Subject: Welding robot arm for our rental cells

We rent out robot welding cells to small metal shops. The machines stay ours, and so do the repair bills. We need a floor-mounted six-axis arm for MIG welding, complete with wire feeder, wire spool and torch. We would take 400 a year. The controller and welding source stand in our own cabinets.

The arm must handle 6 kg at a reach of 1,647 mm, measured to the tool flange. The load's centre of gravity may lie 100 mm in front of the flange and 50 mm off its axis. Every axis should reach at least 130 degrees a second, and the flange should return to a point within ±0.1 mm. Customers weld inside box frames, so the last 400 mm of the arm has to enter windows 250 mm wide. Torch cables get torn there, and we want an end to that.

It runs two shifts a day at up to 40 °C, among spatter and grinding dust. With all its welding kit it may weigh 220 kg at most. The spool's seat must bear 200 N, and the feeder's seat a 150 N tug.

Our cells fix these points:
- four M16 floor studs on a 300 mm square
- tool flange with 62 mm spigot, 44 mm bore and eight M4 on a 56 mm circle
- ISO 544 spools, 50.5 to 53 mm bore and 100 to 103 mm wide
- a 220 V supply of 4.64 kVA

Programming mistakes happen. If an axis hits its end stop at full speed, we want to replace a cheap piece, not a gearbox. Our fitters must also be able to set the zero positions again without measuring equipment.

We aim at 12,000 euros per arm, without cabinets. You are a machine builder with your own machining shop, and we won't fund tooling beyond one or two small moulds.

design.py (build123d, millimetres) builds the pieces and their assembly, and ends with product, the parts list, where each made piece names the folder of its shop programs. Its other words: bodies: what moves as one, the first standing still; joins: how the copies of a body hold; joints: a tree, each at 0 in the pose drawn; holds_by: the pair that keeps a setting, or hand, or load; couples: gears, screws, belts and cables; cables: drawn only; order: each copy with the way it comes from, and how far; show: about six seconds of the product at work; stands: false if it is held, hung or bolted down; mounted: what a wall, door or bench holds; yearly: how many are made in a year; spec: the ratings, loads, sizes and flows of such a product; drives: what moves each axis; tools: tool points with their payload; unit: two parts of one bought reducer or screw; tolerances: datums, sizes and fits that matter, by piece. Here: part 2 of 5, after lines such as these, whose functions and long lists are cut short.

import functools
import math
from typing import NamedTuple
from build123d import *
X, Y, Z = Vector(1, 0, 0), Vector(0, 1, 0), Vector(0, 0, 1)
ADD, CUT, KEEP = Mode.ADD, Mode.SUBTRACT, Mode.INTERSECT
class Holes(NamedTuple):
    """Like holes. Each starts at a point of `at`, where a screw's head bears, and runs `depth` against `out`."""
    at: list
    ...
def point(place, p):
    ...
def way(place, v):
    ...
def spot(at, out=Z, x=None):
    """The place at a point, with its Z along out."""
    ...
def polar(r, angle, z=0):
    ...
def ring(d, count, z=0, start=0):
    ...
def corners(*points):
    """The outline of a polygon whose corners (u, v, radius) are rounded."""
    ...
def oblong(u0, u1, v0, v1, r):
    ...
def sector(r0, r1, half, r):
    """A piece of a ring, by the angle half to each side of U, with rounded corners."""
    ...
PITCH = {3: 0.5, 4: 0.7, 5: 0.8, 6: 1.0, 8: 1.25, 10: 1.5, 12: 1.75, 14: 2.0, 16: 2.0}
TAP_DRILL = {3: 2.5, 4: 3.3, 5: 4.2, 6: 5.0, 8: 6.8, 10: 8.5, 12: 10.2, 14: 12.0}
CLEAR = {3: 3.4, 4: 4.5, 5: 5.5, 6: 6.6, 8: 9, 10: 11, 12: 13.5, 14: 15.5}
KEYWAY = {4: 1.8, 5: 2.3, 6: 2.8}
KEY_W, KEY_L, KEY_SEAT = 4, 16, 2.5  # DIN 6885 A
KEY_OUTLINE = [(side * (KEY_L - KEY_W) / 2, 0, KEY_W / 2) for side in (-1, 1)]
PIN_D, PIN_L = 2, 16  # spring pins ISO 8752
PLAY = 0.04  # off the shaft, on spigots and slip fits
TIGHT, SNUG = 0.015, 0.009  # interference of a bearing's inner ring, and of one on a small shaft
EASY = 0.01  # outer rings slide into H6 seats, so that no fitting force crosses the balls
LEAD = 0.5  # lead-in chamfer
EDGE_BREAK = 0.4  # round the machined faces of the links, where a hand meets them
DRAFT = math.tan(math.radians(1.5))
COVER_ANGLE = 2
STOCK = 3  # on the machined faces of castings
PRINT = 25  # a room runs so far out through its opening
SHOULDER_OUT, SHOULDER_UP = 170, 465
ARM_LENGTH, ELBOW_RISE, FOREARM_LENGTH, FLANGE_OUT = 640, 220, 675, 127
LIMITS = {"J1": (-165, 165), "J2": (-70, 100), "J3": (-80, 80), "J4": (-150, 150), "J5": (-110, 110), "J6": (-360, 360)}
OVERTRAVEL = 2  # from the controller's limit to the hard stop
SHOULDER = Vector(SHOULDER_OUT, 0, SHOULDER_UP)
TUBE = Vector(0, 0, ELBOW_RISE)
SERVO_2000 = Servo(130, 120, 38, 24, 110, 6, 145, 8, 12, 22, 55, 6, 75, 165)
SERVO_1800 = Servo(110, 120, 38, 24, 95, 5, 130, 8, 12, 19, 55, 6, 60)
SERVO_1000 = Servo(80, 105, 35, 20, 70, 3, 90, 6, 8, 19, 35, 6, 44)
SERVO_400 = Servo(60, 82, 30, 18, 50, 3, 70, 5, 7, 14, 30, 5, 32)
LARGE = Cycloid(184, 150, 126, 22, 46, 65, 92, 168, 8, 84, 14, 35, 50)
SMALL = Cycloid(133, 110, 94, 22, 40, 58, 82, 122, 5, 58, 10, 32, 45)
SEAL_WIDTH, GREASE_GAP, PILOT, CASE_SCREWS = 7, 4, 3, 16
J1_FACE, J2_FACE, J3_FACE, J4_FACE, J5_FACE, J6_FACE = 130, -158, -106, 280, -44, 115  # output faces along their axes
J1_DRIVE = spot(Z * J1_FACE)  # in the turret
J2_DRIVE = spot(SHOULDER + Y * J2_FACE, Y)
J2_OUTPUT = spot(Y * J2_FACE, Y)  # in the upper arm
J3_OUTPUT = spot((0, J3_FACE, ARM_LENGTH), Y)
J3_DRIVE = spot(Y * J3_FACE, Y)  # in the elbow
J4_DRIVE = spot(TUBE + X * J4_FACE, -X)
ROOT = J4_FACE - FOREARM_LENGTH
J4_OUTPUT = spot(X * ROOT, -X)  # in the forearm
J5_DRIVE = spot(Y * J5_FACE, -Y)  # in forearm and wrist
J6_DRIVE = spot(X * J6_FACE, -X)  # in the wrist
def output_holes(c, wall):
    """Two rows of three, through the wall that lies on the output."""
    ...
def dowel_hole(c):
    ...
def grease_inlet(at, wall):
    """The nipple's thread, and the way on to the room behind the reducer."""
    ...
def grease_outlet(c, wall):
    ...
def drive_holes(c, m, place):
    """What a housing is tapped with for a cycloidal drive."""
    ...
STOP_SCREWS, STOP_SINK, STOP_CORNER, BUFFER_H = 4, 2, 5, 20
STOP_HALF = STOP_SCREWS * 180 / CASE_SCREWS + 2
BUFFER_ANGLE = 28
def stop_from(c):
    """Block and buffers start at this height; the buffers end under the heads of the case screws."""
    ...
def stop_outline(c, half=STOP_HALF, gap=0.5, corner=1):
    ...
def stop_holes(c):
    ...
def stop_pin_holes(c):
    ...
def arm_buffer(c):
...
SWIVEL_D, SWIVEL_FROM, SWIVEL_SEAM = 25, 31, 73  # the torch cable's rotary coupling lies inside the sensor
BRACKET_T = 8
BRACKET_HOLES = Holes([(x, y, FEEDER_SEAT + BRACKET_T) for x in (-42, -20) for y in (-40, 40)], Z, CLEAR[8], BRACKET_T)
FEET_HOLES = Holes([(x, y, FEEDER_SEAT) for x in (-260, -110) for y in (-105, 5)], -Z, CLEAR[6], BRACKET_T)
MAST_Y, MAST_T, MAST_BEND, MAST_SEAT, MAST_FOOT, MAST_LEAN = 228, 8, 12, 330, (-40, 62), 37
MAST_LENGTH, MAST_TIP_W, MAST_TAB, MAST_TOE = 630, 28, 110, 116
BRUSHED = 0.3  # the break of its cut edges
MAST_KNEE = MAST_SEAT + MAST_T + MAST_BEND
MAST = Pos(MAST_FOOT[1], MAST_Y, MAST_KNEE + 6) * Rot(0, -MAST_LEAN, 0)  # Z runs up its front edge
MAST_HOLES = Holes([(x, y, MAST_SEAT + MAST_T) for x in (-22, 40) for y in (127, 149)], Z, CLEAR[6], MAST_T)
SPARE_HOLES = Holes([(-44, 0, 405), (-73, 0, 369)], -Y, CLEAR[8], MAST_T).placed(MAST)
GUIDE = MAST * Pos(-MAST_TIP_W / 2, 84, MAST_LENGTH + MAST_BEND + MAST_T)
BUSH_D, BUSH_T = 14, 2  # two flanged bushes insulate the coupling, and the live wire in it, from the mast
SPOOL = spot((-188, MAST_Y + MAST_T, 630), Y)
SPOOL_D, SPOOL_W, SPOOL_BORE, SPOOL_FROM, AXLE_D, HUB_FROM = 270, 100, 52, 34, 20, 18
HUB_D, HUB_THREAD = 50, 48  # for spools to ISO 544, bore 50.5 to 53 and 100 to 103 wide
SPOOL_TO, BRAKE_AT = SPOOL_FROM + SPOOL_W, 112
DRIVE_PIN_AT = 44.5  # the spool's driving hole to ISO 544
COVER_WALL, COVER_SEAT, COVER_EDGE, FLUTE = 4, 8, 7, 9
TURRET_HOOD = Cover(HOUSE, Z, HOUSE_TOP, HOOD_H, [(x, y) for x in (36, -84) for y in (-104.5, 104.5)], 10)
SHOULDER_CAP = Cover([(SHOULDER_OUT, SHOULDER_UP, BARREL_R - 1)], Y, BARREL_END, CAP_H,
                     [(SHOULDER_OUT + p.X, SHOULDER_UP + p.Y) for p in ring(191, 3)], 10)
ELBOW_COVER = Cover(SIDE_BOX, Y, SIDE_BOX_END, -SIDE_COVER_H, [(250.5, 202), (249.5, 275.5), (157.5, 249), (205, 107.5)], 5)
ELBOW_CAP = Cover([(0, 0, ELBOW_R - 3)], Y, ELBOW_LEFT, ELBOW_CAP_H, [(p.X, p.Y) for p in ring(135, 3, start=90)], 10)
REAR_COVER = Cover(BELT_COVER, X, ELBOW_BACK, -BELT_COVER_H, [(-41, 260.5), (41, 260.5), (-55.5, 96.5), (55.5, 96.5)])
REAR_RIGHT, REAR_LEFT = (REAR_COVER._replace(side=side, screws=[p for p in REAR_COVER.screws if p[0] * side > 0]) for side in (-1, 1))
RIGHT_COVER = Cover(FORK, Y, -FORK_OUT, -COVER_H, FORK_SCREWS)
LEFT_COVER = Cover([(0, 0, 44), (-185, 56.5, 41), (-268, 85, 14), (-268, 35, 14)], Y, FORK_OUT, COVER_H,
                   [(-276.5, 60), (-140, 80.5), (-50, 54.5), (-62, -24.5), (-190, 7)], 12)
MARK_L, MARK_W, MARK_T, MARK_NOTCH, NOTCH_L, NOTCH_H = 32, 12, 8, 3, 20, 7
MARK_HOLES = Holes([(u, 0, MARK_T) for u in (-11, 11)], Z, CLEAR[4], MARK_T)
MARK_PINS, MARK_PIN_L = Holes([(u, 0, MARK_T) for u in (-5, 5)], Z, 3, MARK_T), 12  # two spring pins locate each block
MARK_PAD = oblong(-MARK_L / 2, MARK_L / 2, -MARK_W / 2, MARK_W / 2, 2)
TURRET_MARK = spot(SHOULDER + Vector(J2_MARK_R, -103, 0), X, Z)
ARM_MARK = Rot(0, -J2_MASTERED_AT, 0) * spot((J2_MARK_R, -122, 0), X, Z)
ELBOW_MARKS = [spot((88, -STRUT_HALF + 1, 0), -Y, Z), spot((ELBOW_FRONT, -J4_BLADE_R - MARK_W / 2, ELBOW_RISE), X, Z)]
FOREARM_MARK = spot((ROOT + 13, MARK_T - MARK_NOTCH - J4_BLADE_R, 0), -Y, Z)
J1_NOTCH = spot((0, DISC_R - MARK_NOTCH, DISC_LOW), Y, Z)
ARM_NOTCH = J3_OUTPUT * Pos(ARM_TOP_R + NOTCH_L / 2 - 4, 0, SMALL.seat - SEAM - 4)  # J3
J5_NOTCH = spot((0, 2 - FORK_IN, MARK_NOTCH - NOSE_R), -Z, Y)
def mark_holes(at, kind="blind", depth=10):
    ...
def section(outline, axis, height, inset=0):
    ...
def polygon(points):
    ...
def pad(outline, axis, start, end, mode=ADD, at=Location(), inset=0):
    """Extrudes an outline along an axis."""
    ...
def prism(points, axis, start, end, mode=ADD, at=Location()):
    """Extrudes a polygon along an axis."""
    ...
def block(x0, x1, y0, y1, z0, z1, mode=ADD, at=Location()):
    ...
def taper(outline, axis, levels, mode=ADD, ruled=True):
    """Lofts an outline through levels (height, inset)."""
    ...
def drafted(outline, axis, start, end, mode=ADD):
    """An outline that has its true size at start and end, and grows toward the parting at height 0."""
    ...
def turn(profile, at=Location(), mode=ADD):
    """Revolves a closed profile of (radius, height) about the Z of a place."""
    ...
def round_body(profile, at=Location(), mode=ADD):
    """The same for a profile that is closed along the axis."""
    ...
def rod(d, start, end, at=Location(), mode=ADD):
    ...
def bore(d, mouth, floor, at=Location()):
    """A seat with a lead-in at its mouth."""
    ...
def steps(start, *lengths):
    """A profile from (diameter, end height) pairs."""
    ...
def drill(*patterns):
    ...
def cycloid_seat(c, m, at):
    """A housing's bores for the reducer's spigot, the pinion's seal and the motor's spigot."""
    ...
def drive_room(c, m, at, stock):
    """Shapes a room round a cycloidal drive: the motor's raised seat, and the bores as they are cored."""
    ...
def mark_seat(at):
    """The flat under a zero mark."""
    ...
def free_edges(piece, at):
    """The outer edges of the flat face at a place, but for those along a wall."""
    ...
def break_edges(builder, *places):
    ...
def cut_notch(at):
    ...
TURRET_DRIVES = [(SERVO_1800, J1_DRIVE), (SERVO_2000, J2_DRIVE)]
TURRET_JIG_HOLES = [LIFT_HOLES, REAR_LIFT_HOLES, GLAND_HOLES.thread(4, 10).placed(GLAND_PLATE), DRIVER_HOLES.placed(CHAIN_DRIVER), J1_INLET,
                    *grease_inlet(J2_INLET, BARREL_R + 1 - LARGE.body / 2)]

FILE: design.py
TURRET_HOLES = [*drive_holes(LARGE, SERVO_1800, J1_DRIVE), *drive_holes(LARGE, SERVO_2000, J2_DRIVE), J1_PORT, TURRET_HOOD.holes.thread(4, 10),
                SHOULDER_CAP.holes.thread(4, 10), MAST_HOLES.thread(6, 13), *mark_holes(TURRET_MARK)]
BARREL_ENDS, HOOD_SEAT = [J2_DRIVE * spot(Z * LARGE.seat, -Z), spot(SHOULDER + Y * BARREL_END, Y)], spot(Z * HOUSE_TOP)
TURRET_PADS = [GLAND_PLATE, TURRET_MARK, *(spot((0, HOUSE_HALF + 2, MAST_SEAT), out) for out in (Z, Y)), *map(spot, REAR_LIFT_HOLES.at)]


@functools.cache
def turret_body(stock=0):
    seat = J2_FACE + LARGE.seat
    with BuildPart() as body:
        taper(NECK, Z, NECK_FLARE, ruled=False)
        prism([(0, -120), *NECK_BACK, (0, 120)], Z, HOUSE_TOP + stock, SHOULDER_UP, CUT)
        round_body([(BOSS_R, J1_FACE + LARGE.seat - stock), (BOSS_R, DISC_LOW - 9), (BOSS_R + 4, DISC_LOW - 4), (DISC_R - 1, DISC_LOW),
                    (DISC_R, DISC_LOW + 1), (DISC_R, DISC_TOP - 3), (DISC_R - 3, DISC_TOP), (140, DISC_TOP + 4), (60, DISC_TOP + 8)])
        pad(HOUSE, Z, DISC_TOP - 6, HOUSE_TOP + stock)
        round_body([(BARREL_R, seat - stock), (BARREL_R + 2.2, 0), (BARREL_R, BARREL_END + stock)], spot(SHOULDER, Y, Z))
        drafted(oblong(150, J1_LUG_END, DISC_LOW + 2, DISC_TOP + 5, 3), Y, -20, 20)  # stop lug of J1
        for x, y, z in REAR_LIFT_HOLES.at:
            taper(oblong(x - 13, x + 13, DISC_TOP - 6, z + STOCK, 2), Y, [(math.copysign(HOUSE_HALF - 6, y), -1), (y + math.copysign(10, y), 0)])
        pad(J2_LUG, Y, -94, J2_LUG_END)  # zero lug of J2
        taper(oblong(262, TURRET_MARK.position.X + STOCK, SHOULDER_UP - 18, SHOULDER_UP + 18, 2), Y, [(-93, -0.5), (-110, 0)])
        taper(oblong(-38, 56, DISC_TOP - 8, MAST_SEAT + STOCK, 3), Y, [(HOUSE_HALF - 5, -1.5), (160, 0)])  # seat of the spool mast
        x, y, _ = GLAND_PLATE.position
        taper(oblong(x - 40, x + 40, DISC_TOP - 4, 339, 4), Y, [(-HOUSE_HALF + 2, -0.5), (y - STOCK, 0)])
    return body.part


@functools.cache
def turret_room(stock=0):
    """The wells of the two motors, and the cable way through the neck between them"""
    floor, rim = LARGE.motor_face - 3, BARREL_END - J2_FACE
    with BuildPart() as room:
        pad(HOUSE, Z, DISC_TOP - 4, HOUSE_TOP + PRINT, inset=HOUSE_WALL)
        round_body([(80, floor), (86, floor + 6), (86, DISC_LOW - J1_FACE), (81, DISC_TOP - J1_FACE)], J1_DRIVE)
        round_body([(BARREL_BORE - 1, floor), (BARREL_BORE + 5, floor + 6), (BARREL_BORE + 6, rim - 30), (BARREL_BORE, rim - 18),
                    (BARREL_BORE, rim + PRINT)], J2_DRIVE)
        pad(corners((40, 282, 4), (128, 282, 10), (130, 420, 4), (91, 420, 4), (91, 332, 8), (40, 332, 4)), Y, -66, 60)
        pad(oblong(40, 100, 286, 316, 6), Y, -72, -60)
        pad(oblong(-28, 46, 280, 306, 8), Y, 90, 150)
        for servo, drive in TURRET_DRIVES:
            drive_room(LARGE, servo, drive, stock)
    return room.part


def make_turret():
    with BuildPart() as turret:
        add(turret_body())
        break_edges(turret, *BARREL_ENDS, HOOD_SEAT)
        add(turret_room(), mode=CUT)
        for servo, drive in TURRET_DRIVES:
            cycloid_seat(LARGE, servo, drive)
        round_body(steps(DISC_LOW - 12, (GUARD_D + 6, DISC_LOW), (GUARD_D, DISC_LOW + BARB_AT - 0.1), (GUARD_D + 4, DISC_TOP)), Pos(GUARD_AT, 0, 0), CUT)
        pad(oblong(-GLAND_SEAT / 2, GLAND_SEAT / 2, -GLAND_PLATE_H / 2 - 1, 34, 10), Z, 0, 2 * STOCK, CUT, GLAND_PLATE)
        rod(GLAND_THREAD + 14, -20, 0, GLAND_PLATE, CUT)
        mark_seat(TURRET_MARK)
        cut_notch(J1_NOTCH)
        pad([(r, 0, 10) for r in DRIVER_AT], Z, -6, 0, CUT, CHAIN_DRIVER)
        turn([(V_RING_D / 2 + u, BASE_TOP + v) for u, v in ((0, 0), (V_GROOVE, 0), (V_GROOVE, V_RING_W), (0, V_RING_W))], mode=CUT)
        block(-60, 66, HOUSE_HALF + 2, DISC_R, MAST_SEAT, HOUSE_TOP, CUT)
        drill(*TURRET_HOLES, *TURRET_JIG_HOLES)
        break_edges(turret, *TURRET_PADS)
    return turret.part


J2_HOLES = output_holes(LARGE, J2_WALL)._replace(sink=(J2_WASHER[1] + 2, 3)).placed(J2_OUTPUT)
J3_HOLES = output_holes(SMALL, J3_WALL)._replace(sink=(J3_WASHER[1] + 2, 3)).placed(J3_OUTPUT)
CLIP_HOLES = [Holes([(x, face, height) for x in (-12, 12)], -Y, 5, 21, "tapped") for height, face in CLIP_PADS]
J2_OUTLET, J3_OUTLET = grease_outlet(LARGE, J2_WALL).placed(J2_OUTPUT), grease_outlet(SMALL, J3_WALL).placed(J3_OUTPUT)
ARM_HOLES = [J2_HOLES, J3_HOLES, dowel_hole(LARGE).placed(J2_OUTPUT), dowel_hole(SMALL).placed(J3_OUTPUT), J2_OUTLET, J3_OUTLET, *CLIP_HOLES,
             *(TIE_HOLES.placed(at) for at in HOSE_BOSSES)]
ARM_JIG_HOLES = [LUG_SEAT.placed(ARM_EARTH), *mark_holes(ARM_MARK, "tapped", 13)]
HUBS = [(LARGE, J2_OUTPUT, BARREL_R, J2_WALL, 47), (SMALL, J3_OUTPUT, ARM_TOP_R, J3_WALL, 32)]  # reducer, place, radius, wall, cap
STOP_TRAVEL = {LARGE: [-limit for limit in LIMITS["J2"]], SMALL: LIMITS["J3"]}  # of each stop block, as the arm sees it
CUP_RIMS, CLIP_SEATS = [at * spot(Z * (c.seat - SEAM)) for c, at, *_ in HUBS], [spot((0, face, height), -Y) for height, face in CLIP_PADS]


def cup_steps(c):
    """Diameter and floor of a cup's bores, round the reducer's body and round its flange and screw heads."""
    return [(c.body + 2, PILOT), (c.flange + 4, c.flange_from - c.screw - 1)]


def stop_groove(c):
    """The groove's turn about the hub, its inner and outer radius, and half its angle."""
    low, high = sorted(STOP_TRAVEL[c])
    half = STOP_HALF + BUFFER_ANGLE + (high - low) / 2 + OVERTRAVEL
    (body, _), (flange, _) = cup_steps(c)
    return Rot(0, 0, (low + high) / 2) * Pos(0, 0, stop_from(c) - 1), body / 2 - STOP_CORNER - 0.5, flange / 2 - 0.5, half


def cut_bow(arc, side, depth):
    """Cuts away what lies beyond a crowned face of the bow, and depth more."""
    radius, y, height = arc
    face, sag = y - side * depth, ARM_CROWN_R - math.sqrt(ARM_CROWN_R ** 2 - 120 ** 2)
    with BuildSketch(Plane.XY.offset(height)) as waste:
        with BuildLine():
            crown = ThreePointArc((-120, face - side * sag), (0, face), (120, face - side * sag))
            Polyline(crown @ 0, (-120, face + side * 200), (120, face + side * 200), crown @ 1)
        make_face()
    centre = Axis((0, y + radius, height), X)
    revolve(waste.sketch.rotate(centre, -40), centre, 80, mode=CUT)


def bow(outline_inset, wall, edge):
    """The arm's beam: its outline between two crowned arcs, with rounded edges."""
    with BuildPart() as beam:
        pad(ARM_OUTLINE, Y, -280, -30, inset=outline_inset)
        cut_bow(ARM_OUTER, -1, wall)
        cut_bow(ARM_INNER, 1, wall)
        fillet(beam.faces().sort_by(SortBy.AREA)[-2:].edges(), edge)
    return beam.part


@functools.cache
def arm_body(stock=0):
    with BuildPart() as body:
        add(bow(0, 0, 17))
        for c, at, radius, _, _ in HUBS:
            rod(2 * radius + 4, c.seat - SEAM - 1, 100, at, CUT)
        with BuildPart():
            for c, at, radius, _, _ in HUBS:
                rod(2 * radius, -70, c.seat - SEAM + stock, at * Rot(0, 0, -90 if c is LARGE else 90))
            cut_bow(ARM_OUTER, -1, 30)
        for height, face in CLIP_PADS:
            pad(corners((-23, height - 18, 10), (0, height - 20, 60), (23, height - 18, 10), (23, height + 18, 10), (0, height + 20, 60),
                        (-23, height + 18, 10)), Y, face - stock, face + 24)
        pad(MARK_PAD, Z, -8, stock, at=ARM_MARK)
    return body.part


@functools.cache
def arm_room(stock=0):
    """The two pockets, the cable way between them, and the cups over the reducers with their stop grooves."""
    with BuildPart() as room:
        add(bow(ARM_WALL + 1, ARM_WALL, 10))
        block(-120, 120, -300, 0, 78, 600, KEEP)
        pad(LOWER_POCKET, Y, -275, J2_FACE - J2_WALL - 2)
        pad(UPPER_POCKET, Y, -240, -150)
        pad([UPPER_POCKET[0], (0, 596, 24)], Y, -160, J3_FACE - J3_WALL - 2)
        for c, at, radius, wall, _ in HUBS:  # the hub's wall thickens over the stop groove
            round_body([(c.output / 2 - 5, -wall - 2), (c.output / 2 + 3, -wall - 10), (radius + 1, -wall - 10), (radius + 1, c.seat)], at, CUT)
        for at in HOSE_BOSSES:
            for x, _, z in TIE_HOLES.at:
                pad([(x, 0, 8)], Z, z - 0.5, 0, CUT, at)
        rod(LUG_BOSS, 1 - STOCK, 22, ARM_EARTH, CUT)
        for c, at, *_ in HUBS:
            with BuildPart(mode=Mode.PRIVATE) as cup:
                for d, floor in cup_steps(c):
                    rod(d - 2 * stock, floor + stock, c.seat + PRINT)
                place, inner, outer, half = stop_groove(c)
                pad(sector(inner, outer, half, STOP_CORNER), Z, stock, c.flange_from - stop_from(c), at=place, inset=stock)
            add(at * cup.part)
    return room.part


def make_upper_arm():
    with BuildPart() as arm:
        add(arm_body())
        break_edges(arm, *CUP_RIMS, *CLIP_SEATS, ARM_MARK)
        add(arm_room(), mode=CUT)
        for c, at, _, wall, cap in HUBS:
            bore(c.output, PILOT, 0, at)
            rod(cap, -wall - 3, 0, at, CUT)
        cut_notch(ARM_NOTCH)
        drill(*ARM_HOLES, *ARM_JIG_HOLES)
    return arm.part


EQUIPMENT_HOLES = Holes([((a + b) / 2, y, TOP_PAD_H) for a, b in TOP_PADS for y in (-56, 56)], Z, 6, 12, "blind")
ELBOW_HOLES = [*drive_holes(SMALL, SERVO_1000, J3_DRIVE), J4_CASE_HOLES.thread(5, 13).placed(J4_DRIVE), ELBOW_COVER.holes.thread(4, 10),
               ELBOW_CAP.holes.thread(4, 10), REAR_COVER.holes.thread(4, 10), PLATE_HOLES.thread(4, 10).placed(J4_MOTOR), LOOM_HOLES,
               BRACKET_HOLES.thread(8, 16), JUNCTION_HOLES.thread(4, 8).placed(JUNCTION), *mark_holes(ELBOW_MARKS[0]), *mark_holes(ELBOW_MARKS[1]),
               EQUIPMENT_HOLES, LUG_HOLE.thread(6, 14, "tapped").placed(ELBOW_EARTH), SHIELD_HOLES.thread(4, 10)]
ELBOW_INLET = grease_inlet(J3_INLET, ELBOW_R + 3 - SMALL.body / 2)
TUBE_FRONT, TUBE_BACK = spot(TUBE + X * ELBOW_FRONT, X), spot(TUBE + X * ELBOW_BACK, -X)
ELBOW_RIGHT_SEATS, ELBOW_CAP_SEAT = [J3_DRIVE * spot(Z * SMALL.seat, -Z), JUNCTION], spot(Y * ELBOW_LEFT, Y)
ELBOW_TOP_SEATS = [*(spot(((a + b) / 2, 0, TOP_PAD_H)) for a, b in TOP_PADS), spot(Z * FEEDER_SEAT)]


@functools.cache
def elbow_body(stock=0):
    back, front = ELBOW_BACK - stock, ELBOW_FRONT + stock
    with BuildPart() as body:
        drafted([(0, 0, ELBOW_R + 2), (245, 127, 8), (245, ELBOW_RISE + 36, 8), (ELBOW_BACK, ELBOW_RISE + 14, 8), (ELBOW_BACK - 16, 76, -8)],
                Y, -STRUT_HALF, STRUT_HALF)
        round_body([(ELBOW_R - 1, J3_FACE + SMALL.seat - stock), (ELBOW_R + 1, 0), (ELBOW_R - 1, ELBOW_LEFT + stock)], spot((0, 0, 0), Y))
        round_body([(68, ELBOW_BACK - 12), (TUBE_R, TOP_PADS[0][0] - 6), (TUBE_R, front)], spot(TUBE, X, -Z))
        block(20, back, -100, 100, FEEDER_SEAT - 6, 330, CUT)
        taper(SIDE_BOX, Y, [(SIDE_BOX_END - stock, 0), (0, -3), (50, -2)])
        x, y, z = ELBOW_MARKS[1].position
        taper(oblong(x - 10, x + STOCK - 1, z - 17, z + 17, 1), Y, [(y - 7, 0), (y + 7, -0.4)])
        for a, b in TOP_PADS:
            prism([(a, -TOP_PAD_HALF), (b, -TOP_PAD_HALF), (b + 2, 0), (b, TOP_PAD_HALF), (a, TOP_PAD_HALF), (a - 2, 0)],
                  Z, ELBOW_RISE + 40, TOP_PAD_H + stock)
        prism([(-54, -54), (-8, -54), (-6, 0), (-8, 54), (-54, 54), (-56, 0)], Z, 30, FEEDER_SEAT + stock)
    return body.part


@functools.cache
def elbow_room(stock=0):
    """The hollows of J3 barrel, strut, tube and side box, which open into each other"""
    wall, floor = ELBOW_BACK + 16, SMALL.motor_face - 3
    with BuildPart() as room:
        pad(corners((wall, -20, 8), (236, 113, 8), (236, ELBOW_RISE, 8), (wall, ELBOW_RISE, 8)), Y, -STRUT_HALF + 7, STRUT_HALF - 7)
        pad(SIDE_BOX_ROOM, Y, SIDE_BOX_END - PRINT, -40)
        for bar in ((-JUNCTION_H / 2 - 18, -JUNCTION_H / 2 - 2), (JUNCTION_H / 2 + 2, JUNCTION_H)):
            block(-60, 60, *bar, -14, stock, CUT, JUNCTION)
        rod(2 * TUBE_R, 237, 270, spot(TUBE, X), CUT)
        pad(oblong(-22, 22, -12, 12, 4), Z, -15, 0, CUT, ELBOW_MARKS[0])
        pad(oblong(-22, 22, -12, 12, 4), Z, -15, 0, CUT, ELBOW_MARKS[1])
        round_body([(39, ELBOW_BACK - PRINT), (39, wall), (52, wall), (TUBE_R - 8, 112), (TUBE_R - 8, 224), (J4_BODY / 2 + 2, 235), (J4_BODY / 2 + 2, 244),
                    (J4_BODY / 2 - 3, 246), (J4_BODY / 2 - 3, ELBOW_FRONT + PRINT)], spot(TUBE, X, -Z))
        pad(oblong(-33, 33, -33 - J4_SLIDE.Y, 33 + J4_SLIDE.Y, 4), Z, -20, PRINT, at=J4_MOTOR)
        round_body([(60, floor), (63, floor + 3), (63, ELBOW_LEFT - J3_FACE + PRINT)], J3_DRIVE)
        pad(oblong(20, 100, 8, 46, 6), Y, 0, 52)
        drive_room(SMALL, SERVO_1000, J3_DRIVE, stock)
    return room.part


def make_elbow_housing():
    with BuildPart() as elbow:
        add(elbow_body())
        break_edges(elbow, TUBE_FRONT, *ELBOW_RIGHT_SEATS, ELBOW_CAP_SEAT, *ELBOW_TOP_SEATS)
        for kind in (GeomType.LINE, GeomType.CIRCLE):
            chamfer(free_edges(elbow.part, TUBE_BACK).filter_by(kind), EDGE_BREAK)
        add(elbow_room(), mode=CUT)
        cycloid_seat(SMALL, SERVO_1000, J3_DRIVE)
        bore(J4_BODY, ELBOW_FRONT, 242, spot(TUBE, X, -Z))
        bore(J4_BEARING[1] + EASY, ELBOW_BACK, ELBOW_BACK + J4_SEAT_DEPTH, spot(TUBE, X, -Z))
        for at in ELBOW_MARKS:
            mark_seat(at)
        chamfer(free_edges(elbow.part, ELBOW_MARKS[1]).filter_by(GeomType.LINE), EDGE_BREAK)
        drill(*ELBOW_HOLES, *ELBOW_INLET)
        for p in EQUIPMENT_HOLES.at:
            bore(EQUIPMENT_HOLES.d, 0, -2 * LEAD, spot(p))
    return elbow.part

ROOT_HOLES = J4_OUTPUT_HOLES.placed(J4_OUTPUT)
FOREARM_HOLES = [ROOT_HOLES, RIGHT_COVER.holes.thread(4, 10), LEFT_COVER.holes.thread(4, 10),
                 *(PLATE_HOLES.thread(4, 10).placed(at) for at in (J5_MOTOR, J6_MOTOR)), *J4_BUFFER.seats(J4_BUFFER_PLACES), J5_STOP_HOLE,
                 J5_CASE_HOLES.thread(4, FORK_SEAT - FORK_IN, "tapped").placed(J5_DRIVE),
                 SEAT_HOLES.thread(4, FORK_SEAT - FORK_IN, "tapped").placed(CROSS), *mark_holes(FOREARM_MARK)]
FORK_FLANKS, FOREARM_END = {side: spot(Y * side * FORK_OUT, Y * side) for side in (-1, 1)}, J4_OUTPUT * spot(Z * PILOT)
PLATE_RECESS = [(u, v, r + 2) for u, v, r in MOTOR_PLATE]
FORK_GAP = corners((FORK_ROOT, -42, 6), (-112, -44, 20), (-100, -51, 20), (-66, -52, 8), (-58, -FORK_IN, 4), (NOSE_R + PRINT, -FORK_IN, 4),
                   (NOSE_R + PRINT, FORK_IN, 4), (-58, FORK_IN, 4), (-66, 52, 8), (-100, 51, 20), (-112, 44, 20), (FORK_ROOT, 42, 6))


def boot_bead(squeeze=0):
    return [(TUNNEL_R, -4), (TUNNEL_R + BOOT_BEAD + squeeze, -1.5), (TUNNEL_R + BOOT_BEAD + squeeze, 1.5), (TUNNEL_R, 4)]


@functools.cache
def forearm_body(stock=0):
    with BuildPart() as body:
        taper(FORK, Y, [(-FORK_OUT - 4, 0), (0, -HUMP_CROWN), (FORK_OUT + 4, 0)], ruled=False)
        block(-500, 100, -FORK_OUT - stock, FORK_OUT + stock, -100, 200, KEEP)
        round_body([(CONE[0][0], CONE[0][1] - stock), *CONE[1:]], spot((0, 0, 0), X, Z))
        drafted(oblong(-245, -192, 90, 111, 3), Y, -24, 24)
        x, y, _ = FOREARM_MARK.position
        taper(oblong(x - MARK_W / 2, x + MARK_W / 2, -MARK_L / 2, MARK_L / 2, 2), Y, [(y - stock, 0), (y + 10, -1)])
    return body.part


@functools.cache
def forearm_room(stock=0):
    """The cone's tunnel, the gap of the fork, the motors' room and its windows, and the pockets of the prongs."""
    seat = ROOT + J4_OUTPUT_HOLES.depth
    with BuildPart() as room:
        pad(corners((-336, 26, 5), (-184, 26, 5), (-184, 94, 5), (-336, 96, 5)), Y, -FORK_IN + 5, FORK_IN - 5)
        round_body([(23, ROOT - PRINT), (23, seat + stock), (44.5, seat + stock), (44.5, seat - 0.5), (46.5, seat - 2), (51, seat - 2),
                    (61, seat + 12), (55, -275), (TUNNEL_R, -200), *((r, BOOT_AT + h) for r, h in boot_bead()), (TUNNEL_R, FORK_ROOT - 6),
                    (45, FORK_ROOT + 6), (41, FORK_ROOT + 14)], spot((0, 0, 0), X, Z))
        pad(FORK_GAP, Z, -NOSE_R - PRINT, 104 + PRINT)
        rod(2 * NOSE_R + 2, -FORK_SEAT, stock - FORK_IN, CROSS, CUT)  # faced, where the wrist's drum runs
        for at in (J5_MOTOR, J6_MOTOR):
            pad(oblong(-33, 33, -31.5, 31.5, 4), Z, -20, FORK_OUT - FORK_SEAT + PRINT, at=at)
        for side in (-1, 1):
            pad([(-146, 40, 24), (-94, 30, 27)], Y, side * 60, side * (FORK_OUT + PRINT))
    return room.part


def make_forearm():
    with BuildPart() as forearm:
        add(forearm_body())
        add(forearm_room(), mode=CUT)
        break_edges(forearm, *FORK_FLANKS.values(), FOREARM_END, FOREARM_MARK, spot(-Y * FORK_IN, Y))
        bore(J4_RING, PILOT, 0, J4_OUTPUT)
        with BuildSketch(Plane(J4_GROOVE_FLOOR)) as groove:
            with BuildLine(mode=Mode.PRIVATE):
                sweep_arc = CenterArc((0, 0), J4_STOP_R, -J4_SWEEP, 2 * J4_SWEEP)
            SlotArc(sweep_arc, J4_GROOVE)
        extrude(groove.sketch, J4_GROOVE_DEPTH, mode=CUT)
        bore(PASSAGE + 2 * PASSAGE_WALL + 0.1, 0, -J4_OUTPUT_HOLES.depth, J4_OUTPUT)
        for at in (J5_MOTOR, J6_MOTOR):
            pad(PLATE_RECESS, Z, 0, FORK_OUT - FORK_SEAT, CUT, at)
        for at, flange, spigot in ((J5_PULLEY, J5_FLANGE, J5_BODY), (J6_PULLEY, SEAT_FLANGE, SEAT_SPIGOT)):
            rod(flange + 2, 0, FORK_OUT - FORK_SEAT, at, CUT)
            bore(spigot, 0, FORK_IN - FORK_SEAT, at)
        cut_notch(J5_NOTCH)
        drill(*FOREARM_HOLES)
    return forearm.part


CHEEK_HOLES = J5_OUTPUT_HOLES.placed(J5_DRIVE)
WRIST_HOLES = [CHEEK_HOLES, J6_CASE_HOLES.thread(4, 13).placed(J6_DRIVE), RETAINER_HOLES.thread(4, 9).placed(RETAINER), BLANKED_HOLE,
               *J5_BUFFER.seats(J5_BUFFER_PLACES)]
SPINDLE = spot((0, 0, 0), X, Y)
WRIST_FACES = [spot(X * WRIST_FRONT, X), spot(Y * WRIST_LEFT, Y), spot(Y * (1 - FORK_IN), -Y)]  # J6 seat, bearing's boss, drum
J6_SEAL = (J6_SLEEVE, 42, 4)
J5_BEARING_FLOOR = WRIST_LEFT - J5_BEARING[2] - 0.5  # this bearing floats; the reducer locates the wrist


@functools.cache
def wrist_body(stock=0):
    """Two cheeks with the torch cable's channel between them, the J6 ring, the drum over the J5 reducer, the bearing's boss and J5's stop dog."""
    with BuildPart() as body:
        pad(CHEEK, Y, -WRIST_R, WRIST_R)
        round_body([(46, -CHEEK_R - 6), (50, 10), (WRIST_R - 1, WRIST_BACK + 4)], SPINDLE, KEEP)
        round_body([(NOSE_R, 1 - FORK_IN - stock), (NOSE_R, -44), (NOSE_R - 3, -41), (CHEEK_R - 4, -36)], CROSS)
        rod(2 * CHEEK_R, 0, WRIST_LEFT + stock, CROSS)
        pad(sector(CHEEK_R - 4, J5_DOG_R, J5_DOG_HALF, 2), Y, 40, J5_DOG_TOP + stock)
        prism([(-CHANNEL - 2, -60), (CHANNEL + 2, -60), (CHANNEL, 0), (CHANNEL + 2, 60), (-CHANNEL - 2, 60), (-CHANNEL, 0)], X, -60, 80, CUT)
        round_body([(6, WRIST_BACK - 3), (WRIST_R - 3, WRIST_BACK), (WRIST_R, WRIST_BACK + 3), (WRIST_R, WRIST_FRONT + stock)], SPINDLE)
    return body.part


def make_wrist_housing():
    with BuildPart() as wrist:
        add(wrist_body())
        break_edges(wrist, *WRIST_FACES)
        rod(J5_BODY + 2, 2, 20, J5_DRIVE, CUT)
        bore(J5_RING, 2, 0, J5_DRIVE)
        bore(J5_BEARING[1] + EASY, WRIST_LEFT, J5_BEARING_FLOOR, CROSS)
        rod(CHAMBER, 0, WRIST_LEFT, CROSS, CUT)
        bore(J6_BODY, WRIST_FRONT, GEAR_FLOOR, SPINDLE)
        rod(MODULE * PINION_TEETH + 5, GEAR_FLOOR, WRIST_FRONT, PINION, CUT)
        bore(J6_SEAL[1], GEAR_FLOOR, GEAR_FLOOR - J6_SEAL[2], SPINDLE)
        rod(J6_SLEEVE + 1, GEAR_FLOOR - SLEEVE_ROOM, GEAR_FLOOR, SPINDLE, CUT)
        rod(J6_GUARD + 0.4, WRIST_BACK - 6, GEAR_FLOOR, SPINDLE, CUT)
        bore(SHAFT_BEARING[1] + EASY, GEAR_FLOOR, PINION_FLOOR, PINION)
        rod(SHAFT_BEARING[1] - 2, 12, GEAR_FLOOR, PINION, CUT)
        cut_notch(J5_NOTCH)
        drill(*WRIST_HOLES)
        mouths = wrist.edges().filter_by_position(Axis.Y, -CHANNEL - 1, CHANNEL + 1).filter_by(GeomType.ELLIPSE)  # in the torch cable's channel
        chamfer(mouths.filter_by(lambda edge: (edge @ 0.5).cross(Y).length < CHAMBER / 2 + 1), EDGE_BREAK)
    return wrist.part


# ---- Covers

COVER_DRAFT = math.tan(math.radians(COVER_ANGLE))
REAR_COVER_HOLES = [Holes([TUBE + X * (ELBOW_BACK - BELT_COVER_H)], -X, TORCH_CABLE + 12, COVER_WALL),
                    Holes([(ELBOW_BACK - BELT_COVER_H, FEEDER_CABLE_Y, LOOM_Z)], -X, 12, COVER_WALL)]
GLAND_HOLE = Holes([(0, 0, 1)], Z, GLAND_THREAD + 0.5, COVER_WALL + 2).placed(ELBOW_GLAND)


def dome(c, wall, stock):
    height, up = abs(c.height) - wall, math.copysign(1, c.height)
    with BuildPart() as shape:
        taper(c.outline, c.axis, [(c.rim - up * stock, wall - COVER_DRAFT * stock), (c.rim + up * height, wall + COVER_DRAFT * height)])
        fillet(shape.faces().sort_by(Axis((0, 0, 0), c.out))[-1].edges(), c.edge - wall)
    return shape.part


def cut_flutes(c, start, wall):
    """A flute runs from each screw out through the nearest side."""
    edge = section(c.outline, Z, 0).outer_wire()
    for screw in map(Vector, c.screws):
        mouth = screw + (edge.closest_points(screw)[0] - screw).normalized() * 12
        taper([(screw.X, screw.Y, FLUTE / 2 + wall), (mouth.X, mouth.Y, FLUTE / 2 + wall)], c.axis,
              [(c.rim + math.copysign(1, c.height) * start, 0), (c.rim + c.height, -DRAFT * abs(c.height))], CUT)


def cover_body(c, stock=0):
    with BuildPart() as body:
        add(dome(c, 0, stock))
        cut_flutes(c, COVER_SEAT + 1, 0)
    return body.part


def cover_room(c, stock=0):
    up, inset = math.copysign(1, c.height), COVER_WALL - COVER_DRAFT * stock
    with BuildPart() as room:
        add(dome(c, COVER_WALL, stock))
        cut_flutes(c, -STOCK, COVER_WALL - 0.5)
        taper(c.outline, c.axis, [(c.rim - up * stock, inset), (c.rim - up * PRINT, inset + 0.8)])
    return room.part


def cover(c, *holes):
    with BuildPart() as piece:
        add(cover_body(c))
        add(cover_room(c), mode=CUT)
        if c.side:
            block(c.rim + c.height, c.rim, *sorted((0, -c.side * 100)), 0, 400, CUT)
        drill(c.holes, *holes)
    return piece.part


def make_turret_hood():
    return cover(TURRET_HOOD)


def make_shoulder_cap():
    return cover(SHOULDER_CAP)


def make_elbow_cover():
    return cover(ELBOW_COVER, GLAND_HOLE)


def make_elbow_motor_cap():
    return cover(ELBOW_CAP)


def make_right_belt_cover():
    return cover(REAR_RIGHT, *REAR_COVER_HOLES)


def make_left_belt_cover():
    return cover(REAR_LEFT, REAR_COVER_HOLES[0])


def make_right_side_cover():
    return cover(RIGHT_COVER)


def make_left_side_cover():
    return cover(LEFT_COVER)


# ---- Shafts, gears and pulleys


def shaft_profile(start, *lengths):
    """Steps with a lead-in wherever a part slides on from an end."""
    profile, widest = [], max(range(len(lengths)), key=lambda k: lengths[k][0])
    for k, (d, end) in enumerate(lengths):
        r = d / 2
        rises, falls = k == 0 or lengths[k - 1][0] < d - 2 * LEAD, k == len(lengths) - 1 or lengths[k + 1][0] < d - 2 * LEAD
        profile += [(r - 0.3, start), (r, start + 0.3)] if rises and k <= widest else [(r, start)]
        profile += [(r, end - 0.3), (r - 0.3, end)] if falls and k >= widest else [(r, end)]
        start = end
    return profile


def bore_profile(start, *lengths):
    """A stepped bore with a lead-in at both mouths."""
    (r0, z0), *middle, (r1, z1) = steps(start, *lengths)
    return [(r0 + 0.3, z0), (r0, z0 + 0.3), *middle, (r1, z1 - 0.3), (r1 + 0.3, z1)]


class Turned(NamedTuple):
    outside: list
    inside: list = ()


def blank(t):
    round_body(t.outside)
    if t.inside:
        round_body(t.inside, mode=CUT)


def turned_piece(t, *holes):
    with BuildPart() as piece:
        blank(t)
        drill(*holes)
    return piece.part


def pin_hole(d, height):
    return Holes([(d / 2, 0, height)], X, PIN_D, d)


def cut_teeth(teeth, start, end):
    """Involute teeth of 20 degrees, with one tooth on X."""
    pitch = MODULE * teeth / 2
    base, root = pitch * math.cos(math.radians(20)), pitch - 1.25 * MODULE

    def half_gap(r):
        pressure = math.acos(min(base / r, 1))
        return 90 / teeth + math.degrees(BACKLASH / 2 / pitch + math.tan(pressure) - pressure - math.tan(math.radians(20)) + math.radians(20))

    radii = [max(base, root + 0.05), pitch - MODULE / 2, pitch, pitch + MODULE / 2, pitch + 1.1 * MODULE]
    with BuildSketch() as gap:
        with BuildLine():
            flanks = [Spline(*[polar(r, side * half_gap(r)) for r in radii]) for side in (-1, 1)]
            Polyline(flanks[0] @ 0, polar(root, -half_gap(root)), polar(root, half_gap(root)), flanks[1] @ 0)
            Line(flanks[0] @ 1, flanks[1] @ 1)
        make_face()
    extrude([Pos(0, 0, start) * Rot(0, 0, (k + 0.5) * 360 / teeth) * gap.face() for k in range(teeth)], end - start, dir=Z, mode=CUT)


GUARD_TOP, BARB_AT = DISC_TOP - DISC_LOW, 12
GUARD_TUBE = Turned(steps(GUARD_TOP - GUARD_LEN, (GUARD_D + 5, 0), (GUARD_D + 0.08, BARB_AT), (GUARD_D + 1.5, BARB_AT + 0.5))
                    + [(GUARD_D / 2 - 0.5, GUARD_TOP)], bore_profile(GUARD_TOP - GUARD_LEN, (GUARD_BORE, GUARD_TOP)))
REAR_WALL = J4_FACE - ELBOW_BACK
DRIVE_TUBE = Turned(shaft_profile(J4_LENGTH - 2, (62 - PLAY, J4_LENGTH), (86, J4_LENGTH + J4_INPUT_HOLES.depth), (68, REAR_WALL - J4_BEARING[2]),
                                  (J4_BEARING[0] + TIGHT, REAR_WALL), (J4_CLIP_GROOVE, REAR_WALL + J4_CLIP_GROOVE_W),
                                  (J4_BEARING[0] + TIGHT, REAR_WALL + TEETH_FROM - RIM_T), (PULLEY_56.bore - PLAY, REAR_WALL + HUB_END)),
                    bore_profile(J4_LENGTH - 2, (J4_BORE, REAR_WALL + HUB_END)))
DRIVE_KEY = spot((PULLEY_56.bore / 2 - KEY_SEAT, 0, REAR_WALL + TEETH_FROM + 1 + KEY_L / 2), X, Z)
BEARING_SEAT = Turned(shaft_profile(WRIST_LEFT - J5_BEARING[2], (J5_BEARING[0] + TIGHT, WRIST_LEFT), (33, FORK_IN),
                                    (SEAT_SPIGOT - PLAY, FORK_SEAT + SHIM_T), (SEAT_FLANGE, SEAT_TOP), (32, SEAT_BOSS)),
                      bore_profile(WRIST_LEFT - J5_BEARING[2], (SHAFT_BEARING[1] + EASY, CROSS_BEARINGS[1] + SHAFT_BEARING[2]),
                                   (20, SEAT_BOSS)))  # the lip takes the bevel's thrust
CIRCLIP_GROOVE, CIRCLIP_T = (25.2, CROSS_BEARINGS[0] - 1.3, CROSS_BEARINGS[0]), 1.2  # DIN 472, 24
CROSS_SHAFT = Turned(shaft_profile(GEAR_OFFSET + BEVEL_TOE + 1, (BEVEL_BORE - 0.02, GEAR_OFFSET + BEVEL_BACK), (12, CROSS_BEARINGS[0]),
                                   (SHAFT_BEARING[0] + SNUG, FORK_SEAT + TEETH_FROM - RIM_T), (PULLEY_CROSS.bore - 0.02, FORK_SEAT + HUB_END)))
CROSS_PINS = [pin_hole(BEVEL_BORE, GEAR_OFFSET + BEVEL_PIN_AT), pin_hole(PULLEY_CROSS.bore, FORK_SEAT + SET_SCREW_AT)]
PINION_SHAFT = Turned(shaft_profile(BEVEL_TOE + 1, (BEVEL_BORE - 0.02, BEVEL_BACK), (SHAFT_BEARING[0] + SNUG, PINION_BEARINGS[1] + SHAFT_BEARING[2]),
                                    (12, GEAR_FROM), (MODULE * (PINION_TEETH + 2), GEAR_TO)))
PINION_PIN = pin_hole(BEVEL_BORE, BEVEL_PIN_AT)
WHEEL = Turned(shaft_profile(0, (MODULE * (WHEEL_TEETH + 2), GEAR_TO - GEAR_FROM)), bore_profile(0, (J6_SLEEVE, GEAR_TO - GEAR_FROM)))
SPACER, CROSS_SPACER = (Turned(shaft_profile(0, (12, b - a - SHAFT_BEARING[2])), steps(0, (9.2, b - a - SHAFT_BEARING[2])))
                        for a, b in (PINION_BEARINGS, CROSS_BEARINGS))


def make_j1_guard_tube():
    return turned_piece(GUARD_TUBE)


def plain_tube(outside, inside, length):
    with BuildPart() as tube:
        with BuildSketch():
            Circle(outside / 2)
            Circle(inside / 2, mode=CUT)
        extrude(amount=length)
    return tube.part


def make_j4_guard_tube():
    return plain_tube(PASSAGE + 2 * PASSAGE_WALL, PASSAGE, PASSAGE_LEN)


def make_forearm_liner():
    return plain_tube(LINER_D, LINER_BORE, LINER_TO - LINER_FROM)


def make_j4_drive_tube():
    with BuildPart() as tube:
        blank(DRIVE_TUBE)
        pad(KEY_OUTLINE, Z, 0, KEY_W, CUT, DRIVE_KEY)
        drill(J4_INPUT_HOLES)
    return tube.part


def make_bearing_seat():
    with BuildPart() as seat:
        blank(BEARING_SEAT)
        rod(*CIRCLIP_GROOVE, mode=CUT)
        drill(SEAT_HOLES, SEAT_JACKS)
    return seat.part


def make_bearing_retainer():
    with BuildPart() as retainer:
        pad(RETAINER_OUTLINE, Z, 0, RETAINER_T)
        round_body(steps(0, *zip(RETAINER_BORES, (RETAINER_RECESS, RETAINER_T))), mode=CUT)
        drill(RETAINER_HOLES)
    return retainer.part


def make_bearing_spacer():
    return turned_piece(SPACER)


def make_cross_spacer():
    return turned_piece(CROSS_SPACER)


def make_cross_shaft():
    return turned_piece(CROSS_SHAFT, *CROSS_PINS)


def make_pinion_shaft():
    with BuildPart() as shaft:
        blank(PINION_SHAFT)
        drill(PINION_PIN)
        cut_teeth(PINION_TEETH, GEAR_FROM, GEAR_TO)
    return shaft.part


def make_spur_wheel():
    with BuildPart() as wheel:
        blank(WHEEL)
        cut_teeth(WHEEL_TEETH, 0, GEAR_TO - GEAR_FROM)
    return wheel.part


def pulley_blank(p):
    """The two pulleys of a drive have their rims on opposite sides of the belt."""
    rim = 2 * round(p.tip + 2.5)
    if p.on_motor:
        start, lengths = TEETH_FROM, [(2 * p.tip, TEETH_TO), (rim, TEETH_TO + RIM_T)]
    else:
        start, lengths = TEETH_FROM - RIM_T, [(rim, TEETH_FROM), (2 * p.tip, TEETH_TO)]
    return Turned(shaft_profile(start, *lengths, (p.hub, HUB_END)), bore_profile(start, (p.bore, HUB_END)))


def pulley_hole(p):
    return Holes([(p.hub / 2, 0, SET_SCREW_AT)], X, 4, (p.hub - p.bore) / 2 + 1, "tapped") if p.key else pin_hole(p.hub, SET_SCREW_AT)


def make_pulley(p):
    with BuildPart() as pulley:
        blank(pulley_blank(p))
        with BuildSketch(Plane.XY.offset(TEETH_FROM)):
            with PolarLocations(p.tip - GROOVE_DEPTH + 3, p.teeth):
                SlotOverall(6, GROOVE_W)
        extrude(amount=TEETH_TO - TEETH_FROM, mode=CUT)
        if p.key:
            block(-p.key / 2, p.key / 2, 0, p.bore / 2 + KEYWAY[p.key], 0, HUB_END, CUT)
        drill(pulley_hole(p))
    return pulley.part


# ---- Plates, brackets, stops and cable guides

SOCKET_PLACES = [Pos(u, 0, PANEL_T) for u in SOCKETS_AT]
STANDOFF_HOLES = Holes([(u, v, SHEET_T) for u, v, _ in BOARD_HOLES.at], Z, 4.2, SHEET_T)
PANEL_DRILLED = [*(SOCKET_HOLES.thread(4, PANEL_T, "tapped").placed(at) for at in SOCKET_PLACES), HATCH_HOLES.thread(4, PANEL_T, "tapped").placed(HATCH)]
PLATE_TAPPED = Holes(ring(SERVO_400.circle, 4, PLATE_T, 45), Z, SERVO_400.screw, PLATE_T, "tapped")


class Flat(NamedTuple):
    thickness: float
    outline: list
    windows: list
    drilled: list = ()


def rounds(*patterns):
    return [[(p.X, p.Y, h.d / 2)] for h in patterns for p in map(Vector, h.at)]


CONNECTOR_PLATE = Flat(PANEL_T, oblong(-PANEL_W / 2, PANEL_W / 2, -PANEL_H / 2, PANEL_H / 2, 5),
                       [*rounds(PANEL_HOLES, EARTH_HOLE), [(BOARD_AT + u, v, r + 2) for u, v, r in BOARD_OUTLINE],
                        *(oblong(u - SOCKET_W / 2, u + SOCKET_W / 2, -SOCKET_H / 2, SOCKET_H / 2, 2) for u in SOCKETS_AT)], PANEL_DRILLED)
HATCH_FLAT = Flat(SHEET_T, oblong(-51, 51, -55, 55, 5), rounds(HATCH_HOLES), [STANDOFF_HOLES])
GLAND_FLAT = Flat(SHEET_T, oblong(-GLAND_PLATE_W / 2, GLAND_PLATE_W / 2, -GLAND_PLATE_H / 2, GLAND_PLATE_H / 2, 4),
                  [*rounds(GLAND_HOLES), [(0, 0, GLAND_THREAD / 2 + 0.25)]])
SLIDING_PLATE, J4_PLATE = (Flat(PLATE_T, MOTOR_PLATE, [*([(u - du, v - dv, 2.5), (u + du, v + dv, 2.5)] for u, v, _ in PLATE_HOLES.at),
                                                       [(0, 0, SERVO_400.spigot / 2 + 0.25)]], [PLATE_TAPPED]) for du, dv, _ in (WRIST_SLIDE, J4_SLIDE))
FEEDER_BRACKET = Flat(BRACKET_T, corners((-8, -54, 6), (-8, 54, 6), (-70, 54, 20), (-280, 24, 10), (-280, -122, 10), (-96, -122, 20), (-56, -54, 10)),
                      [*rounds(BRACKET_HOLES, FEET_HOLES), oblong(-245, -135, -90, -10, 15)])
BUFFERS = {"J1": J1_BUFFER, "J2": arm_buffer(LARGE), "J3": arm_buffer(SMALL), "J4": J4_BUFFER, "J5": J5_BUFFER}
PINION_SHIM = Flat(SHIM_T, [(0, 0, BEARING_FLANGE / 2 + 0.5)], [[(0, 0, SHAFT_BEARING[1] / 2 + 0.15)]])
SEAT_SHIM = Flat(SHIM_T, [(0, 0, SEAT_FLANGE / 2)], [*rounds(SEAT_HOLES, SEAT_JACKS._replace(d=CLEAR[4])), [(0, 0, SEAT_SPIGOT / 2 + 0.25)]])


def flat_piece(f):
    with BuildPart() as plate:
        pad(f.outline, Z, 0, f.thickness)
        for window in f.windows:
            pad(window, Z, 0, f.thickness, CUT)
        drill(*f.drilled)
    return plate.part


def make_connector_plate():
    return flat_piece(CONNECTOR_PLATE)


def make_battery_hatch():
    return flat_piece(HATCH_FLAT)


def make_gland_plate():
    return flat_piece(GLAND_FLAT)


def make_motor_plate():
    return flat_piece(SLIDING_PLATE)


def make_j4_motor_plate():
    return flat_piece(J4_PLATE)


def make_feeder_bracket():
    return flat_piece(FEEDER_BRACKET)


def make_pinion_shim():
    return flat_piece(PINION_SHIM)


def make_seat_shim():
    return flat_piece(SEAT_SHIM)


@functools.cache
def make_buffer(axis):
    b = BUFFERS[axis]
    return flat_piece(Flat(b.height, b.outline, [], [b.hole]))


def make_stop_lever():
    return flat_piece(Flat(LEVER_T, LEVER_OUTLINE, [], [LEVER_HOLE]))


def make_stop_block(c):
    with BuildPart() as stop:
        pad(stop_outline(c), Z, stop_from(c), c.flange_from)
        drill(stop_holes(c), stop_pin_holes(c), *arm_buffer(c).seats(arm_buffer_places(c)))
    return stop.part


def make_loom_guide():
    mouth, inside = spot(TUBE, X), PASSAGE / 2 - 0.5
    top = SHIELD_LEG[2]
    with BuildPart() as guide:
        prism([(0, SHIELD_LOW), *SHIELD_LEG[1:3], (38, ELBOW_RISE + 10), (0, ELBOW_RISE + 10)], X, SHIELD_FROM, SHIELD_TO)
        prism(SHIELD_LEG, X, SHIELD_TO, ELBOW_BACK)
        prism([(46.5, 190), (58, 190), (58, top[1]), (top[0] - 1, top[1])], X, ELBOW_BACK - SHIELD_FOOT, ELBOW_BACK)
        mirror(about=Plane.XZ)
        rod(PULLEY_56.hub + 2, SHIELD_FROM, SHIELD_TO, mouth)
        rod(J4_BORE, SHIELD_FROM, SHIELD_TO, mouth, CUT)
        bell = corners((inside, SHIELD_FROM - 7, BELL_R - 0.1), (inside + 2 * BELL_R, SHIELD_FROM - 7, BELL_R - 0.1),
                       (inside + 2 * BELL_R, SHIELD_FROM + 1, 0.5), (inside, SHIELD_FROM + 1, 1))
        revolve(mouth * section(bell, Y, 0), Axis(TUBE, X))
        drill(SHIELD_HOLES)
    return guide.part


def make_forearm_boot():
    """Its bead snaps into the tunnel's groove, and its lip is stretched over the liner's end."""
    r, end = LINER_D / 2, LINER_TO - BOOT_AT
    with BuildPart() as boot:
        turn([*boot_bead(0.5), (r + 2, 4), (r - 0.8, 2.8), (LINER_BORE / 2, 0), (LINER_BORE / 2, end), (r - 1, end), (r - 0.8, end - 10), (r + 3, end - 10),
              (r + 4.5, 0), (TUNNEL_R - 4, 0), (TUNNEL_R - 3.5, -4)])
    return boot.part


CLAMP_L, CLAMP_SQUEEZE, CLAMP_FLOOR = 15, 0.3, LINER_FROM - ROOT + PILOT


def make_forearm_loom_clamp():
    """A funnel for the torch cable, with the liner's socket; its two notches press the wrist looms against the guard tube."""
    r, floor = PASSAGE / 2, CLAMP_FLOOR
    with BuildPart() as clamp:
        turn([(r, 0), (r + CLAMP_SQUEEZE, floor), (r, CLAMP_L), (LINER_D / 2, CLAMP_L), (LINER_D / 2 - 0.2, floor), (LINER_BORE / 2, floor),
              (LINER_D / 2 + 0.5, 0)])
        for p in WRIST_LOOMS_AT.values():
            pad([(p.X * out, p.Y * out, WRIST_LOOM / 2) for out in (1, 1.3)], Z, 0, CLAMP_L, CUT)
    return clamp.part


MAST_WEB = [(MAST_FOOT[0], MAST_KNEE), (MAST_FOOT[1], MAST_KNEE),
            *((p.X, p.Z) for p in (point(MAST, (-back, 0, up)) for back, up in
                                   [(0, 0), (0, MAST_LENGTH), (MAST_TIP_W, MAST_LENGTH), (MAST_TIP_W, MAST_LENGTH - 30), (50, 465), (90, 400), (82, 290)])),
            (MAST_FOOT[0], MAST_KNEE + 6)]
AXLE_HOLE = Holes([(0, 0, 0)], Z, CLEAR[12], MAST_T).placed(SPOOL)

GUIDE_HOLE = Holes([(0, 0, 0)], Z, BUSH_D + 0.3, MAST_T).placed(GUIDE)


def make_hose_bracket():
    half = STRAP_W / 2
    with BuildPart() as bracket:
        block(-half, half, -STRAP_HEAD, STRAP_KNEE, 0, STRAP_T)
        revolve(bracket.faces().sort_by(Axis.Y)[-1], Axis((0, STRAP_KNEE, -STRAP_BEND), -X), STRAP_ANGLE)
        block(-half, half, 0, STRAP_TAIL, 0, STRAP_T, at=STRAP_LEG)
        drill(STRAP_TAPPED, SADDLE_HOLES.placed(UPPER_SADDLE))
    return bracket.part


def make_spool_mast():
    with BuildPart() as mast:
        prism(MAST_WEB, Y, MAST_Y, MAST_Y + MAST_T)
        foot = Pos(0, MAST_Y, MAST_KNEE) * polygon([(MAST_FOOT[0], 0), (MAST_FOOT[1], 0), (MAST_FOOT[1], MAST_T), (MAST_FOOT[0], MAST_T)])
        revolve(foot, Axis((0, MAST_Y - MAST_BEND, MAST_KNEE), -X), 90)
        block(*MAST_FOOT, MAST_TOE, MAST_Y - MAST_BEND, MAST_SEAT, MAST_SEAT + MAST_T)
        tip = MAST * Pos(0, 0, MAST_LENGTH)
        revolve(tip * polygon([(-MAST_TIP_W, 0), (0, 0), (0, MAST_T), (-MAST_TIP_W, MAST_T)]),
                Axis(point(tip, (0, MAST_T + MAST_BEND, 0)), way(tip, -X)), 90)
        block(-MAST_TIP_W, 0, MAST_T + MAST_BEND, MAST_TAB, MAST_BEND, MAST_BEND + MAST_T, at=tip)
        square = [edge for edge in mast.edges() if (sides := mast.faces().filter_by(lambda face: edge in face.edges()))
                  and sides[0].normal_at(edge @ 0.5).get_angle(sides[1].normal_at(edge @ 0.5)) > 80]
        chamfer(square, BRUSHED)
        drill(MAST_HOLES, AXLE_HOLE, GUIDE_HOLE, SPARE_HOLES)
    return mast.part


def make_zero_mark():
    with BuildPart() as mark:
        Box(MARK_L, MARK_W, MARK_T, align=(Align.CENTER, Align.CENTER, Align.MIN))
        with Locations((0, 0, MARK_T)):
            Box(MARK_NOTCH, MARK_W, 2 * MARK_NOTCH, mode=CUT)
        drill(MARK_HOLES, MARK_PINS)
    return mark.part


def make_battery_board():
    return flat_piece(Flat(BOARD_T, BOARD_OUTLINE, rounds(BOARD_HOLES, CELL_PEGS)))


# ---- Spool carrier, flange and torch. A thread is (male, diameter, pitch, from, to) on Z.

DRAG_T = 1  # the wave washer is drawn flat, at its working height
AXLE_END = BRAKE_AT + DRAG_T
AXLE = Turned(shaft_profile(-24, (12, -4), (9.4, 0), (36, HUB_FROM), (AXLE_D - 0.2, AXLE_END), (9.4, AXLE_END + 4), (12, AXLE_END + 22)))
AXLE_THREADS = [(True, 12, PITCH[12], -24, -4), (True, 12, PITCH[12], AXLE_END + 22, AXLE_END + 4)]
HUB_THREAD_TO, HUB_NOSE = SPOOL_TO + 20, SPOOL_TO + 28
HUB = Turned(steps(HUB_FROM, (110, SPOOL_FROM), (HUB_D, SPOOL_TO - 9)) + steps(SPOOL_TO - 5, (HUB_THREAD - 3, SPOOL_TO - 1), (HUB_THREAD, HUB_THREAD_TO))
             + [(HUB_THREAD / 2 - 5, HUB_NOSE)], bore_profile(HUB_FROM, (AXLE_D, BRAKE_AT), (32, HUB_NOSE)))
HUB_THREADS = [(True, HUB_THREAD, 2, HUB_NOSE, SPOOL_TO - 1)]
DRIVE_PIN_HOLE = Holes([(DRIVE_PIN_AT, 0, HUB_FROM)], -Z, 8, SPOOL_FROM - HUB_FROM, "tapped")
NUT_FLUTES, NUT_FLUTE_D, NUT_COLLAR = 8, 12, 5  # of both hand nuts
SPOOL_NUT_TO = SPOOL_TO + 18
SPOOL_NUT = Turned(shaft_profile(SPOOL_TO, (76, SPOOL_NUT_TO)), steps(SPOOL_TO, (HUB_THREAD, SPOOL_NUT_TO)))
SPOOL_NUT_THREADS = [(False, HUB_THREAD, 2, SPOOL_TO, SPOOL_NUT_TO + 0.5)]
FLANGE = Turned(shaft_profile(-FLANGE_T - 2, (49 - PLAY, -FLANGE_T), (J6_NOSE, -6), (62, 0)), bore_profile(-FLANGE_T - 2, (44, 0)))
# The J6 guard tube turns with the flange and keeps the torch cable off the spinning wave generator
J6_GUARD_TUBE = Turned(shaft_profile(-J6_GUARD_LEN, (J6_GUARD, -FLANGE_T - 3), (43.7, -0.3)), bore_profile(-J6_GUARD_LEN, (SWIVEL_D + 1, -0.3)))
INSULATOR = Turned(shaft_profile(-1.5, (MOUNT_D, DISC_T)), bore_profile(-1.5, (62.1, 0), (34, DISC_T)))
INSULATOR_HOLES = [DISC_HOLES, SENSOR_HOLES.thread(5, 12), TOOL_PIN._replace(out=-Z), SENSOR_PIN]
# The torch body is the insulator between the live contact socket and the crash sensor. A key clocks it, and its slot clocks the neck
TORCH_SHOULDER, TORCH_RELIEF = NUT_FROM - 1.5, NUT_FROM + 1.5
TORCH_BODY = Turned(shaft_profile(TORCH_FROM, (SLEEVE_BORE - PLAY, SLEEVE_END), (34, 128), (39, 134), (34, 138), (37, TORCH_SHOULDER),
                                  (TORCH_THREAD - 2.4, TORCH_RELIEF), (TORCH_THREAD, TORCH_END)),
                    bore_profile(TORCH_FROM, (CONTACT_STEM, CONTACT_SEAT), (CONTACT_D, TORCH_END)))
TORCH_THREADS = [(True, TORCH_THREAD, 1.5, TORCH_END, TORCH_RELIEF)]
FLAT_W, FLAT_L = 6, 16
TORCH_FLAT = spot((0, 1 - SLEEVE_BORE / 2, CLAMP_AT), -Y)
CLAMP_HOLE = Holes([(0, -SLEEVE_D / 2, CLAMP_AT)], -Y, 6, 7, "tapped")
NECK_PIN = Holes([(0, CONTACT_D / 2, NECK_PIN_AT)], Y, KEY_W, (CONTACT_D - JACKET_BORE) / 2 + 1)  # through collar and jacket
NECK_COLLAR = Turned(shaft_profile(JACKET_FROM, (CONTACT_D - 0.1, NECK_COLLAR_END)), bore_profile(JACKET_FROM, (NECK_D + 0.1, NECK_COLLAR_END)))
NECK_SLOT = spot((0, CONTACT_D / 2 - 1, NECK_PIN_AT - 1 + (KEY_L - KEY_W) / 2), Y, Z)
CONTACT = Turned(shaft_profile(CONTACT_FROM, (CONTACT_STEM - 0.1, CONTACT_SEAT), (CONTACT_D + 0.06, CONE_TO)),
                 steps(CONTACT_FROM, (10, CONTACT_FROM + 15), (TAP_DRILL[10], CONE_FROM - 9), (PLUG_NOSE, CONE_FROM - 1.5))
                 + [(CONTACT_CONE + CONE_SLOPE * (h - CONE_FROM), h) for h in (CONE_FROM, CONE_TO)])
CONTACT_THREADS = [(False, 10, PITCH[10], CONTACT_FROM, CONTACT_FROM + 15)]
GAS_GROOVE = (CONE_FROM - 6, CONE_FROM - 3.9)  # for an O-ring 9.5 x 1.5
NECK_PLUG = Turned([(PLUG_NOSE / 2 - 0.5, CONE_FROM - 8),
                    *steps(CONE_FROM - 7.5, (PLUG_NOSE - 0.1, GAS_GROOVE[0]), (9.6, GAS_GROOVE[1]), (PLUG_NOSE - 0.1, CONE_FROM + 1)),
                    *((CONTACT_CONE + CONE_SLOPE * (h - CONE_FROM), h) for h in (CONE_FROM + 1, CONE_TO + 1)),
                    *shaft_profile(CONE_TO + 1, (CONTACT_D - 0.1, PLUG_END))],
                   bore_profile(CONE_FROM - 8, (NECK_BORE, NECK_FROM), (NECK_TUBE + 0.1, PLUG_END)))
NUT = Turned(shaft_profile(NUT_FROM, (48, NUT_TO)), steps(NUT_FROM, (TORCH_THREAD, TORCH_END + 0.7), (TORCH_THREAD - 1.5, NECK_COLLAR_END),
                                                         (NECK_D + 0.5, NUT_TO)))
